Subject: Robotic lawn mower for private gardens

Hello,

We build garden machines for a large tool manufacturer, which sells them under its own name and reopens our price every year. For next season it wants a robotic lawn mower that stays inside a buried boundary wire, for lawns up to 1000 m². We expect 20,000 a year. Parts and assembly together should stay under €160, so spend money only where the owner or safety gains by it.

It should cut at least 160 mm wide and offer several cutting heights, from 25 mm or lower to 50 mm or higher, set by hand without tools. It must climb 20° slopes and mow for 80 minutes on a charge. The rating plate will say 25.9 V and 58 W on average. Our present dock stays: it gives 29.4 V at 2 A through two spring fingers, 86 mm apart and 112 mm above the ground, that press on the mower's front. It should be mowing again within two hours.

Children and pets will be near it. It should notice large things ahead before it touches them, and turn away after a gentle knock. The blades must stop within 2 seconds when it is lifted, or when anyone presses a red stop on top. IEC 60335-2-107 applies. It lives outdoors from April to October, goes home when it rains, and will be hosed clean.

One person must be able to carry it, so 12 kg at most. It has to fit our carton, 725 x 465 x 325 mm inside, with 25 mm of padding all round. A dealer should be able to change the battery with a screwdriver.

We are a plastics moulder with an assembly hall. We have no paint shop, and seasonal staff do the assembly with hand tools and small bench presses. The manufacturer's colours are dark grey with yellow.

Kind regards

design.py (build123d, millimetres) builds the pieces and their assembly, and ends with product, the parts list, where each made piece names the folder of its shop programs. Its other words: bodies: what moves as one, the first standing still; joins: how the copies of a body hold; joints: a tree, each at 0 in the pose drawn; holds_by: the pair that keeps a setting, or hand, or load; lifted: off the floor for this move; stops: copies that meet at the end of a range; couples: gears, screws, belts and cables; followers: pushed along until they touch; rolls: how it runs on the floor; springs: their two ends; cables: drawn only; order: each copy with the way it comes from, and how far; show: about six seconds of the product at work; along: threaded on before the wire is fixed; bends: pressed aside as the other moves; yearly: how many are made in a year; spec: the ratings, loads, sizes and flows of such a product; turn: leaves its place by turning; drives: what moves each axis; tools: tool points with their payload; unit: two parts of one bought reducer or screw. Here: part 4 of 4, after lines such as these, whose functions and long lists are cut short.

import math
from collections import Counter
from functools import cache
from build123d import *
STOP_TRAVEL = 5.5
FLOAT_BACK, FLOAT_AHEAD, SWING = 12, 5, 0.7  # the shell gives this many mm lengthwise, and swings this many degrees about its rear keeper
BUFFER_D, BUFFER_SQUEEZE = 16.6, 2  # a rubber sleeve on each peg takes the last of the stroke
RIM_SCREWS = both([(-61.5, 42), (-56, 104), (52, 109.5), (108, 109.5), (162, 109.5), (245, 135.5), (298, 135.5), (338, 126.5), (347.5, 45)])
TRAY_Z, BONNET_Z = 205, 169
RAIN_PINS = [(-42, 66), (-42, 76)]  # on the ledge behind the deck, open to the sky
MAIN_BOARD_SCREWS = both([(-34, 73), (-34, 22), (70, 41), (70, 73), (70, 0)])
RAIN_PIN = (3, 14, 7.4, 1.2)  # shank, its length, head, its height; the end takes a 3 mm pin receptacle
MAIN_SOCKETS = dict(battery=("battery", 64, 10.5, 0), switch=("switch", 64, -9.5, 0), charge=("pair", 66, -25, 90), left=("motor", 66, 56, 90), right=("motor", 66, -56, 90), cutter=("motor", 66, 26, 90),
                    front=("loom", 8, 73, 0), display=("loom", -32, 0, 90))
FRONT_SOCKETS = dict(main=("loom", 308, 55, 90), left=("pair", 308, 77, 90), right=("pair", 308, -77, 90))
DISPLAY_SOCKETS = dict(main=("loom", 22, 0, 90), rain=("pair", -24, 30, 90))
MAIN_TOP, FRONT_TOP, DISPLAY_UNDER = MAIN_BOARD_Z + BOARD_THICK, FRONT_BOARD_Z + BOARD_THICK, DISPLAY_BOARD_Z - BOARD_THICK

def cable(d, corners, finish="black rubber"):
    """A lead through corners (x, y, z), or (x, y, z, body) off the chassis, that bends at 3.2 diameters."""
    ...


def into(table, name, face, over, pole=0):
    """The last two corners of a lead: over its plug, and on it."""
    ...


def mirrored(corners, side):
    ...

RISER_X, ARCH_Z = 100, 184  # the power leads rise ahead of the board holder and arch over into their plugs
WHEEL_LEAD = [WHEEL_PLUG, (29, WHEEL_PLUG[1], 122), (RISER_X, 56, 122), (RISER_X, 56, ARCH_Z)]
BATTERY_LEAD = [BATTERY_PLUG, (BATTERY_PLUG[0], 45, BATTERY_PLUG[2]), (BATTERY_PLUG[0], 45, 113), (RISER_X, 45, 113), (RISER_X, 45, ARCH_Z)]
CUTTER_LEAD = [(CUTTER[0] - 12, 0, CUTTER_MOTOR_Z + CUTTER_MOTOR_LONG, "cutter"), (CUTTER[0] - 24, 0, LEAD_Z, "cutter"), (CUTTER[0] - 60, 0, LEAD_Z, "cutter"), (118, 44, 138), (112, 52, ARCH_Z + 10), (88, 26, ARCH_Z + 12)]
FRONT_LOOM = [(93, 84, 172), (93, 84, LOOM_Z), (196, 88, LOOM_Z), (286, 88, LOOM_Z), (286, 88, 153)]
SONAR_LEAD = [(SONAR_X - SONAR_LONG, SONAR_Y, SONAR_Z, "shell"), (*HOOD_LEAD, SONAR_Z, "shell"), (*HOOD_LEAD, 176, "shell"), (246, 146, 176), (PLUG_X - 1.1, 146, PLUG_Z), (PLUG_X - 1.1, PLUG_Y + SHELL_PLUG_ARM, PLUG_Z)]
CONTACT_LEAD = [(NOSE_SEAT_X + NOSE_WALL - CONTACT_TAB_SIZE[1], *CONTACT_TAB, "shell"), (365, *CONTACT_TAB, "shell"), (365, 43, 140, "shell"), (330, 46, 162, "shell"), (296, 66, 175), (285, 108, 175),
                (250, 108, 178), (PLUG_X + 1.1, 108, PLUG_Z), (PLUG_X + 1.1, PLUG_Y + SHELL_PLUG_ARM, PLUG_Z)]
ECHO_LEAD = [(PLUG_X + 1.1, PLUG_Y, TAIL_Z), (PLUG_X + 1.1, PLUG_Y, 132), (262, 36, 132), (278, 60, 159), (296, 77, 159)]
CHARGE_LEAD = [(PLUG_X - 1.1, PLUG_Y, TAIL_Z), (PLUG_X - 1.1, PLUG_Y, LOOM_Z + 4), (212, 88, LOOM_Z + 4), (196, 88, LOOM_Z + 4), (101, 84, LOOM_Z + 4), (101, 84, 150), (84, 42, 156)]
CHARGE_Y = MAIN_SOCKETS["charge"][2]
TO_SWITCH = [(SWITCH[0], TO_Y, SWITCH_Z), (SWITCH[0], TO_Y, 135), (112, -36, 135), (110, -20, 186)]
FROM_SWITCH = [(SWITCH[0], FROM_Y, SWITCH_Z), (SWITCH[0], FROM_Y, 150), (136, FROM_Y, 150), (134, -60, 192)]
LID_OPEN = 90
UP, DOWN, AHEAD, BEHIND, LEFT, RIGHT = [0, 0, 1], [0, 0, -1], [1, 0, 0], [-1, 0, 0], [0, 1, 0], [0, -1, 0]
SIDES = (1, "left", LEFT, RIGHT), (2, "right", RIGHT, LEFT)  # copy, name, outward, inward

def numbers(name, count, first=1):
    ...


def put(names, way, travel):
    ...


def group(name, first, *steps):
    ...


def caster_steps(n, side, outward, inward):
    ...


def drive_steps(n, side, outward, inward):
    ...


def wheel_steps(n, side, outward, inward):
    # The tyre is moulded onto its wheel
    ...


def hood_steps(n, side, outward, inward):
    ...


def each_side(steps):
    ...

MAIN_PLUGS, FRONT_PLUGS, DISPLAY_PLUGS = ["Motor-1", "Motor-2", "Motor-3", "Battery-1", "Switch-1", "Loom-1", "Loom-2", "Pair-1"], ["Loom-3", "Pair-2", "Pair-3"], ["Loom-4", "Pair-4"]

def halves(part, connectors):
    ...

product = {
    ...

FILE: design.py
    # Rails: battery 25.9 V (29.4 V full), 9 A peak through a 10 A fuse and the main switch; the motor bus from it through the 10 A stop relay; 5 V 1 A from the step-down converter; 3.3 V 0.5 A from the regulator.
    # The dock's 29.4 V 2 A reaches the pack through fuse, charge switch and diode, ahead of the main switch.
    # Wheel motors (2.1 A peak): an L6235 each; cutter motor (4.7 A peak): an MCT8316Z under a heat sink; all on the main board, with an 8-core lead each for windings and Hall sensors.
    # Wire coils, lift and bump sensors: on the front board, through the front loom. Sonars: two cores each through an M8 plug to the front board. Charging contacts: a wire each through the same plugs to the main board.
    # LCD, keys, buzzer, Wi-Fi and the stop sensor: on the display board, through the display loom. Rain pins: a wire each to the display board.
    # The stop cap, a lost magnet or an open core of the stop sensor clears a latch that only the START key sets again. The relay then takes the battery off the motor bus and lays a brake resistor across it, which stops the disc in 1.5 s.
    # The controller drops the same relay when a caster has sunk 3 mm, when the mower tilts, or when the gyro and the wheels' current show that it is lifted by its handle.
    # It halves the speed when the sonars see something near, and backs up at 0.16 m/s at most.
    "cables": [
        cable(5, BATTERY_LEAD + into(MAIN_SOCKETS, "battery", MAIN_TOP, ARCH_Z)),  # plus and minus of 1.3 mm2, and the thermistor
        *(cable(2.4, lead + into(MAIN_SOCKETS, "switch", MAIN_TOP, lead[-1][2], pole), "red rubber") for lead, pole in ((TO_SWITCH, 2), (FROM_SWITCH, -2))),
        *(cable(5, mirrored(WHEEL_LEAD, out[1]) + into(MAIN_SOCKETS, side, MAIN_TOP, ARCH_Z)) for _, side, out, _ in SIDES),
        cable(5, CUTTER_LEAD + into(MAIN_SOCKETS, "cutter", MAIN_TOP, ARCH_Z + 6)),
        cable(4, into(MAIN_SOCKETS, "front", MAIN_TOP, 172)[::-1] + FRONT_LOOM + into(FRONT_SOCKETS, "main", FRONT_TOP, 153), "grey rubber"),
        cable(4, into(MAIN_SOCKETS, "display", MAIN_TOP, 180)[::-1] + [(-5, -70, 180), (30, -70, 180)] + into(DISPLAY_SOCKETS, "main", DISPLAY_UNDER, 180), "grey rubber"),
        *(cable(2, mirrored(lead, out[1]), finish) for _, _, out, _ in SIDES for lead, finish in ((SONAR_LEAD, "black rubber"), (CONTACT_LEAD, "grey rubber"))),
        *(cable(2, mirrored(ECHO_LEAD, out[1]) + into(FRONT_SOCKETS, side, FRONT_TOP, 159)) for _, side, out, _ in SIDES),
        *(cable(2, mirrored(CHARGE_LEAD, side) + [(84, CHARGE_Y + 12 * side, 156), (80, CHARGE_Y + 2 * side, 168)] + into(MAIN_SOCKETS, "charge", MAIN_TOP, 168, side), finish) for side, finish in ((1, "red rubber"), (-1, "black rubber"))),
        *(cable(1.3, [(*p, TRAY_Z - RAIN_PIN[1]), (*p, 160 - 3 * k), (0, p[1] - 14, 160 - 3 * k), *into(DISPLAY_SOCKETS, "rain", DISPLAY_UNDER, 190 - 3 * k, 1 - 2 * k)], "blue rubber") for k, p in enumerate(RAIN_PINS)),
    ],
    "order": [
        {"put": ["Tub-1"]}, put(numbers("Stem bush", 2), UP, 25), put(numbers("Stem bush", 2, 3), DOWN, 15),
        put("Handle-1", BEHIND, 20), put(numbers("Handle screw", 4), BEHIND, 28),
        *each_side(caster_steps),
        *each_side(drive_steps),
        group("cup", "Cup-1", put("Motor ring-1", UP, 130), put(["Cutter stator-1", "Cutter rotor-1"], UP, 150), put(numbers("Cutter screw", 4), DOWN, 25)),
        group("height unit", "Guide-1", put("@cup", UP, 170), put("Cam ring-1", UP, 65), put("Cross pin-1", LEFT, 95), put("Drum-1", UP, 60), put(numbers("Drum screw", 2), UP, 15)),
        put("Bellows-1", UP, 70), put("@height unit", UP, 90), put(numbers("Guide screw", 4), UP, 35),
        put("Guard-1", DOWN, 60), put(numbers("Guard screw", 4), DOWN, 20), put("Shield-1", DOWN, 30), put(numbers("Shield screw", 4), DOWN, 25),
        put("Board holder-1", UP, 20), put(numbers("Holder screw", 4), UP, 25),
        # The three boards are bought ready soldered
        group("main board", "Main board-1", put("Cutter driver-1", UP, 20), put(halves("socket", MAIN_PLUGS), UP, 10), put("Thermal pad-1", UP, 20), put("Heat sink-1", UP, 20)),
        put("@main board", UP, 20), put(numbers("Main board screw", len(MAIN_BOARD_SCREWS)), UP, 25),
        group("front board", "Front board-1", put(halves("socket", FRONT_PLUGS), UP, 10)), put("@front board", UP, 20), put(numbers("Front board screw", 4), UP, 20),
        put(halves("plug", MAIN_PLUGS + FRONT_PLUGS), UP, 15),  # the leads that come from the cover are plugged in as it is lowered
        group("display", "Display board-1", put("LCD-1", UP, 10), put(halves("socket", DISPLAY_PLUGS), DOWN, 10)),
        group("stop cap", "Stop cap-1", put("Stop magnet-1", DOWN, 10)),
        group("cover", "Cover-1", put("@display", DOWN, 100), put(numbers("Display board screw", 6), DOWN, 20), put(halves("plug", DISPLAY_PLUGS), DOWN, 15), put("Lens-1", UP, 10), put("Keypad-1", UP, 10),
              put(numbers("Rain ring", 2), UP, 10), put([*numbers("Rain pin", 2), *numbers("Shell socket", 2), "Main switch-1", "Vent-1", "Lid magnet-2", *numbers("Stop spring", 2)], UP, 25),
              put(numbers("Socket nut", 2), DOWN, 20), put("@stop cap", UP, 25), put("Stop bezel-1", UP, 40), put(numbers("Bezel screw", 2), UP, 20), put("Hinge bracket-1", UP, 20), put(numbers("Bracket screw", 2), UP, 20),
              put(numbers("Shell plug", 2), UP, 15)),  # these two hang on the shell's leads, and are screwed in last, through the open lid
        put("Rim seal-1", UP, 100), put("@cover", UP, 110), put(numbers("Rim screw", len(RIM_SCREWS)), UP, 25), put("Neck ring-1", UP, 15),
        group("dial", "Dial-1", put(["Plunger-1", "Plunger ball-1"], UP, 25)), put("@dial", UP, 20), put("Dial screw-1", UP, 22),
        group("lid", "Lid-1", put("Window-1", UP, 15), put("Lid magnet-1", DOWN, 12)), put("@lid", UP, 70), put("Hinge pin-1", LEFT, 110),
        put("Cutter hub-1", DOWN, 25), put("Hub washer-1", DOWN, 10), put("Hub screw-1", DOWN, 15),
        group("disc", "Disc-1", put(numbers("Blade insert", 3), DOWN, 10), put(numbers("Blade", 3), DOWN, 10), put(numbers("Blade screw", 3), DOWN, 12)), put("@disc", DOWN, 20), put(numbers("Disc screw", 3), DOWN, 20),
        *each_side(wheel_steps),
        put(numbers("Post spring", 4), UP, 15), put(numbers("Ball stud", 4), UP, 12), put(numbers("Post boot", 4), UP, 55),
        group("shell", "Shell-1", put([*numbers("Post socket", 4), *numbers("Keeper buffer", 3), "Bump magnet-1"], DOWN, 20), put("Rear panel-1", BEHIND, 60), put(numbers("Panel screw", 4), AHEAD, 20), *each_side(hood_steps)),
        put("@shell", UP, 220), put(numbers("Keeper washer", 2), DOWN, 190), put(numbers("Keeper screw", 2), DOWN, 200),
        *({"put": [name], "path": [[0, 0, -100], [-12, 0, 0], [0, 0, -100]]} for name in ("Keeper washer-3", "Keeper screw-3")),
        group("battery", "Battery-1", put("Battery pad-1", DOWN, 10), put("Battery pad-2", UP, 10), put("Battery plug-2", LEFT, 15)), put("@battery", DOWN, 85),
        put("Hatch seal-1", DOWN, 12), put("Battery hatch-1", DOWN, 20), put(numbers("Hatch screw", 4), DOWN, 20),
    ],
    "show": [
        {"move": {"lid": LID_OPEN}, "seconds": 0.8},
        {"move": {"dial": 36}, "seconds": 0.7},
        {"move": {"lid": 0}, "seconds": 0.6},
        {"move": {"left wheel": 300, "right wheel": 300, "disc": -2160}, "seconds": 2, "steady": True},
        {"move": {"bump.slide": BUFFER_SQUEEZE - FLOAT_BACK, "disc": -2520}, "seconds": 0.3},
        {"move": {"bump.slide": 0, "left wheel": 160, "right wheel": 160, "left caster.turn": 150, "right caster.turn": 150, "disc": -3600}, "seconds": 1.2},
        {"move": {"stop": STOP_TRAVEL}, "seconds": 0.3},
        {"move": {"stop": 0}, "seconds": 0.3},
    ],
    "spec": {"grams": 10800, "size": [555, 394, 257], "volts": 25.9, "watts": 58, "run_hours": 1.33},
}
